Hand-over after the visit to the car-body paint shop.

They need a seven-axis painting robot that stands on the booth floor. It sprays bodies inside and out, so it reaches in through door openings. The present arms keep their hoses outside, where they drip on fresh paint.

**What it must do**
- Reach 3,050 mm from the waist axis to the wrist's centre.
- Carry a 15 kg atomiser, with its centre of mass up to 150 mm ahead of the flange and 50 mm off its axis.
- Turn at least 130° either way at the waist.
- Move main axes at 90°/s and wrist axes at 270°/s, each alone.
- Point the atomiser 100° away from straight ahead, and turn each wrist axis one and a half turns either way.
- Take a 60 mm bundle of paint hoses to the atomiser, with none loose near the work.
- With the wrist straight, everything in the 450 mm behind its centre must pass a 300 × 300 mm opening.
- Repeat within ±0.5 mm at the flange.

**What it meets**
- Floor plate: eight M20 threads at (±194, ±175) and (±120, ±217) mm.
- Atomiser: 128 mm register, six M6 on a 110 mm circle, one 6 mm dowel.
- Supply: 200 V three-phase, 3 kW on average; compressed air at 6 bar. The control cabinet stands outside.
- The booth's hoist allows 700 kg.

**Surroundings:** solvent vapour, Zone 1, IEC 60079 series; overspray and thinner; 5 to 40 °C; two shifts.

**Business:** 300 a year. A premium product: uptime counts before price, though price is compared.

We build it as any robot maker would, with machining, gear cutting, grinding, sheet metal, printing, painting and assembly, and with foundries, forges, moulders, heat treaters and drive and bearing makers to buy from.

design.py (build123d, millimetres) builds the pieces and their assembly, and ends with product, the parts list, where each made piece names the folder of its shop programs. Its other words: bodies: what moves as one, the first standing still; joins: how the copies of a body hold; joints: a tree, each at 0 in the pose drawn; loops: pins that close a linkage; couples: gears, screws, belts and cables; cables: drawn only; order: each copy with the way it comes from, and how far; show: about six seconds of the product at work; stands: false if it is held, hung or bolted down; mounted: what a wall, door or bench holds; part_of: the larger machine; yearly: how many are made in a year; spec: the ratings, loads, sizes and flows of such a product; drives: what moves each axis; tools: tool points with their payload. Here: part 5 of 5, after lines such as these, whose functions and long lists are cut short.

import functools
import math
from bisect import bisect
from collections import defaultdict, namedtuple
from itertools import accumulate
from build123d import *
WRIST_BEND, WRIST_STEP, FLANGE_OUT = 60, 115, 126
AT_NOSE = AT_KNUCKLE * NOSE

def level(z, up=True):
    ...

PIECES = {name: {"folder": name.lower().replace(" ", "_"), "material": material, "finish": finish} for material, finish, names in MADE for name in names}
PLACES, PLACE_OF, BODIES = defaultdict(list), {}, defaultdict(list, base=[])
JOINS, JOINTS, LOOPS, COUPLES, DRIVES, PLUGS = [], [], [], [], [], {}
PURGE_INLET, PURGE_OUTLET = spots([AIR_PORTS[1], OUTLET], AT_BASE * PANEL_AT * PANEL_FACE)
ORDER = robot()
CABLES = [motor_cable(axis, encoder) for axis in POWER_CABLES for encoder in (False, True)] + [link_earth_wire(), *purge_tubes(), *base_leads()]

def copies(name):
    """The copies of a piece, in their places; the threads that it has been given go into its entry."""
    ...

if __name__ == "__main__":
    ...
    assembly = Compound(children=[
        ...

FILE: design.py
        *copies("Purge valve"),  # Purge valve
        *copies("Pressure switch"),  # Pressure switch
        *copies("Junction box"),  # Junction box
        *copies("Holding air regulator"),  # Holding air regulator
        *copies("Air regulator"),  # Air regulator
        *copies("Holding air gauge"),  # Holding air gauge
        *copies("Gauge"),  # Gauge
        *copies("Branch fitting"),  # Branch fitting
        *copies("Screw M5x10"),  # Screw M5x10
        *copies("Anchor washer"),  # Anchor washer
        *copies("Anchor screw"),  # Anchor screw
    ])

product = {
    "name": "Seven-axis painting robot",
    "yearly": 300,
    "pieces": PIECES,
    "bodies": BODIES,
    "joins": JOINS,
    "joints": JOINTS,
    "loops": LOOPS,
    "couples": COUPLES,
    # Speeds are each axis' top speed when it moves alone, for a moment; the controller slows moves that would pass a motor's heat or top rpm.
    "drives": sorted(DRIVES, key=lambda drive: drive["joint"]),
    "tools": [{"on": "Tool flange-1", "at": list((AT_NOSE * level(FLANGE_OUT)).position), "payload_kg": 15}],
    # All rails come from the controller's cabinet, which fuses them, and whose two-channel stop circuit cuts the drives and drops the brakes.
    # The bundle's power and encoder cables and its earth wire are torsion robot cable, its air tubes soft polyurethane: all for +-360 degrees of twist a metre.
    # 200 V three-phase, one amplifier for each motor, through a power connector and that motor's power cable: ETFE, 150 C.
    #   Each core has a contact of its own. Rated / peak current for 3 s; core, and what it bears in the bundle at 60 C; contacts at base and motor:
    #   J2 33 / 84 A; 10 mm2, 41 A; 100 A and M40, 75 A.     J1 and J3 19 / 56 A; 4 mm2, 22 A; 70 A and M23, 30 A.
    #   J4 12 / 36 A; 2.5 mm2, 17 A; 40 A and M23, 30 A.     J5 to J7 5 / 17 A; 0.75 mm2, 8 A; 40 A and M16, 16 A.
    #   The motors' plugs bear twice their lasting current for those 3 s.
    # 24 V, 1 A at most for each brake: a pair in the same cable, with two 10 A contacts.
    # 5 V, 0.15 A and the serial link for each absolute encoder: its encoder cable, from the encoder connector.
    # 8 V, 2 mA from each of two barriers in the cabinet, by a blue cable of their own to the junction box, and on to the pressure switch and
    #   the outlet's flow switch. These intrinsically safe circuits stay outside the chamber, apart from all others.
    # Earth: the earth bar takes both power connectors' earth contacts, the wires of connector plate, base and short link, and the seven motor
    #   cables' earth cores, which earth turret, lower arm and forearm.
    # Air: the booth's lines end at both regulators' free fittings, the cabinet's pilot line at the valve's. The valve passes either purge air at 3 bar,
    #   which the thin tubes throttle to 260 L/min, or holding air at 0.03 bar, at which the outlet is shut. The air sweeps the motors from dome and
    #   forearm back to the outlet on the base, out of the spray. Power is let on only after the flow switch there has seen 200 L/min for 8 minutes,
    #   and is cut when the pressure leaves its window. If the outlet sticks, the relief valve passes the whole flow at 0.11 bar.
    "cables": CABLES,
    "order": ORDER,
    "show": [
        {"move": {"J1": -35, "J2": 35, "J3": -20, "J4": -45, "J5": 12, "J6": 60, "J7": 0}, "seconds": 1.4},
        {"move": {"J1": 35, "J2": 35, "J3": -20, "J4": -45, "J5": -60, "J6": 110, "J7": 360}, "seconds": 1.4},
        {"move": {"J1": 35, "J2": 50, "J3": -35, "J4": -25, "J5": 60, "J6": 110, "J7": 720}, "seconds": 1.1},
        {"move": {"J1": -35, "J2": 50, "J3": -35, "J4": -25, "J5": 12, "J6": 60, "J7": 360}, "seconds": 1.4},
        {"move": {"J1": 0, "J2": 0, "J3": 0, "J4": 0, "J5": 0, "J6": 0, "J7": 0}, "seconds": 1.4}],
    "stands": False,
    "mounted": ["Base-1"],
    "part_of": "paint booth",
    "spec": {"grams": 600000, "volts": 200, "watts": 3000,
             "loads": [{"on": "Tool flange-1", "newtons": 150, "way": [0, 0, -1], "at": list((AT_NOSE * level(FLANGE_OUT)).position)}],
             "flows": [{"of": "air", "bar": 0.05, "in": list((PURGE_INLET * level(20)).position), "out": list((PURGE_OUTLET * level(7)).position)}]},
}
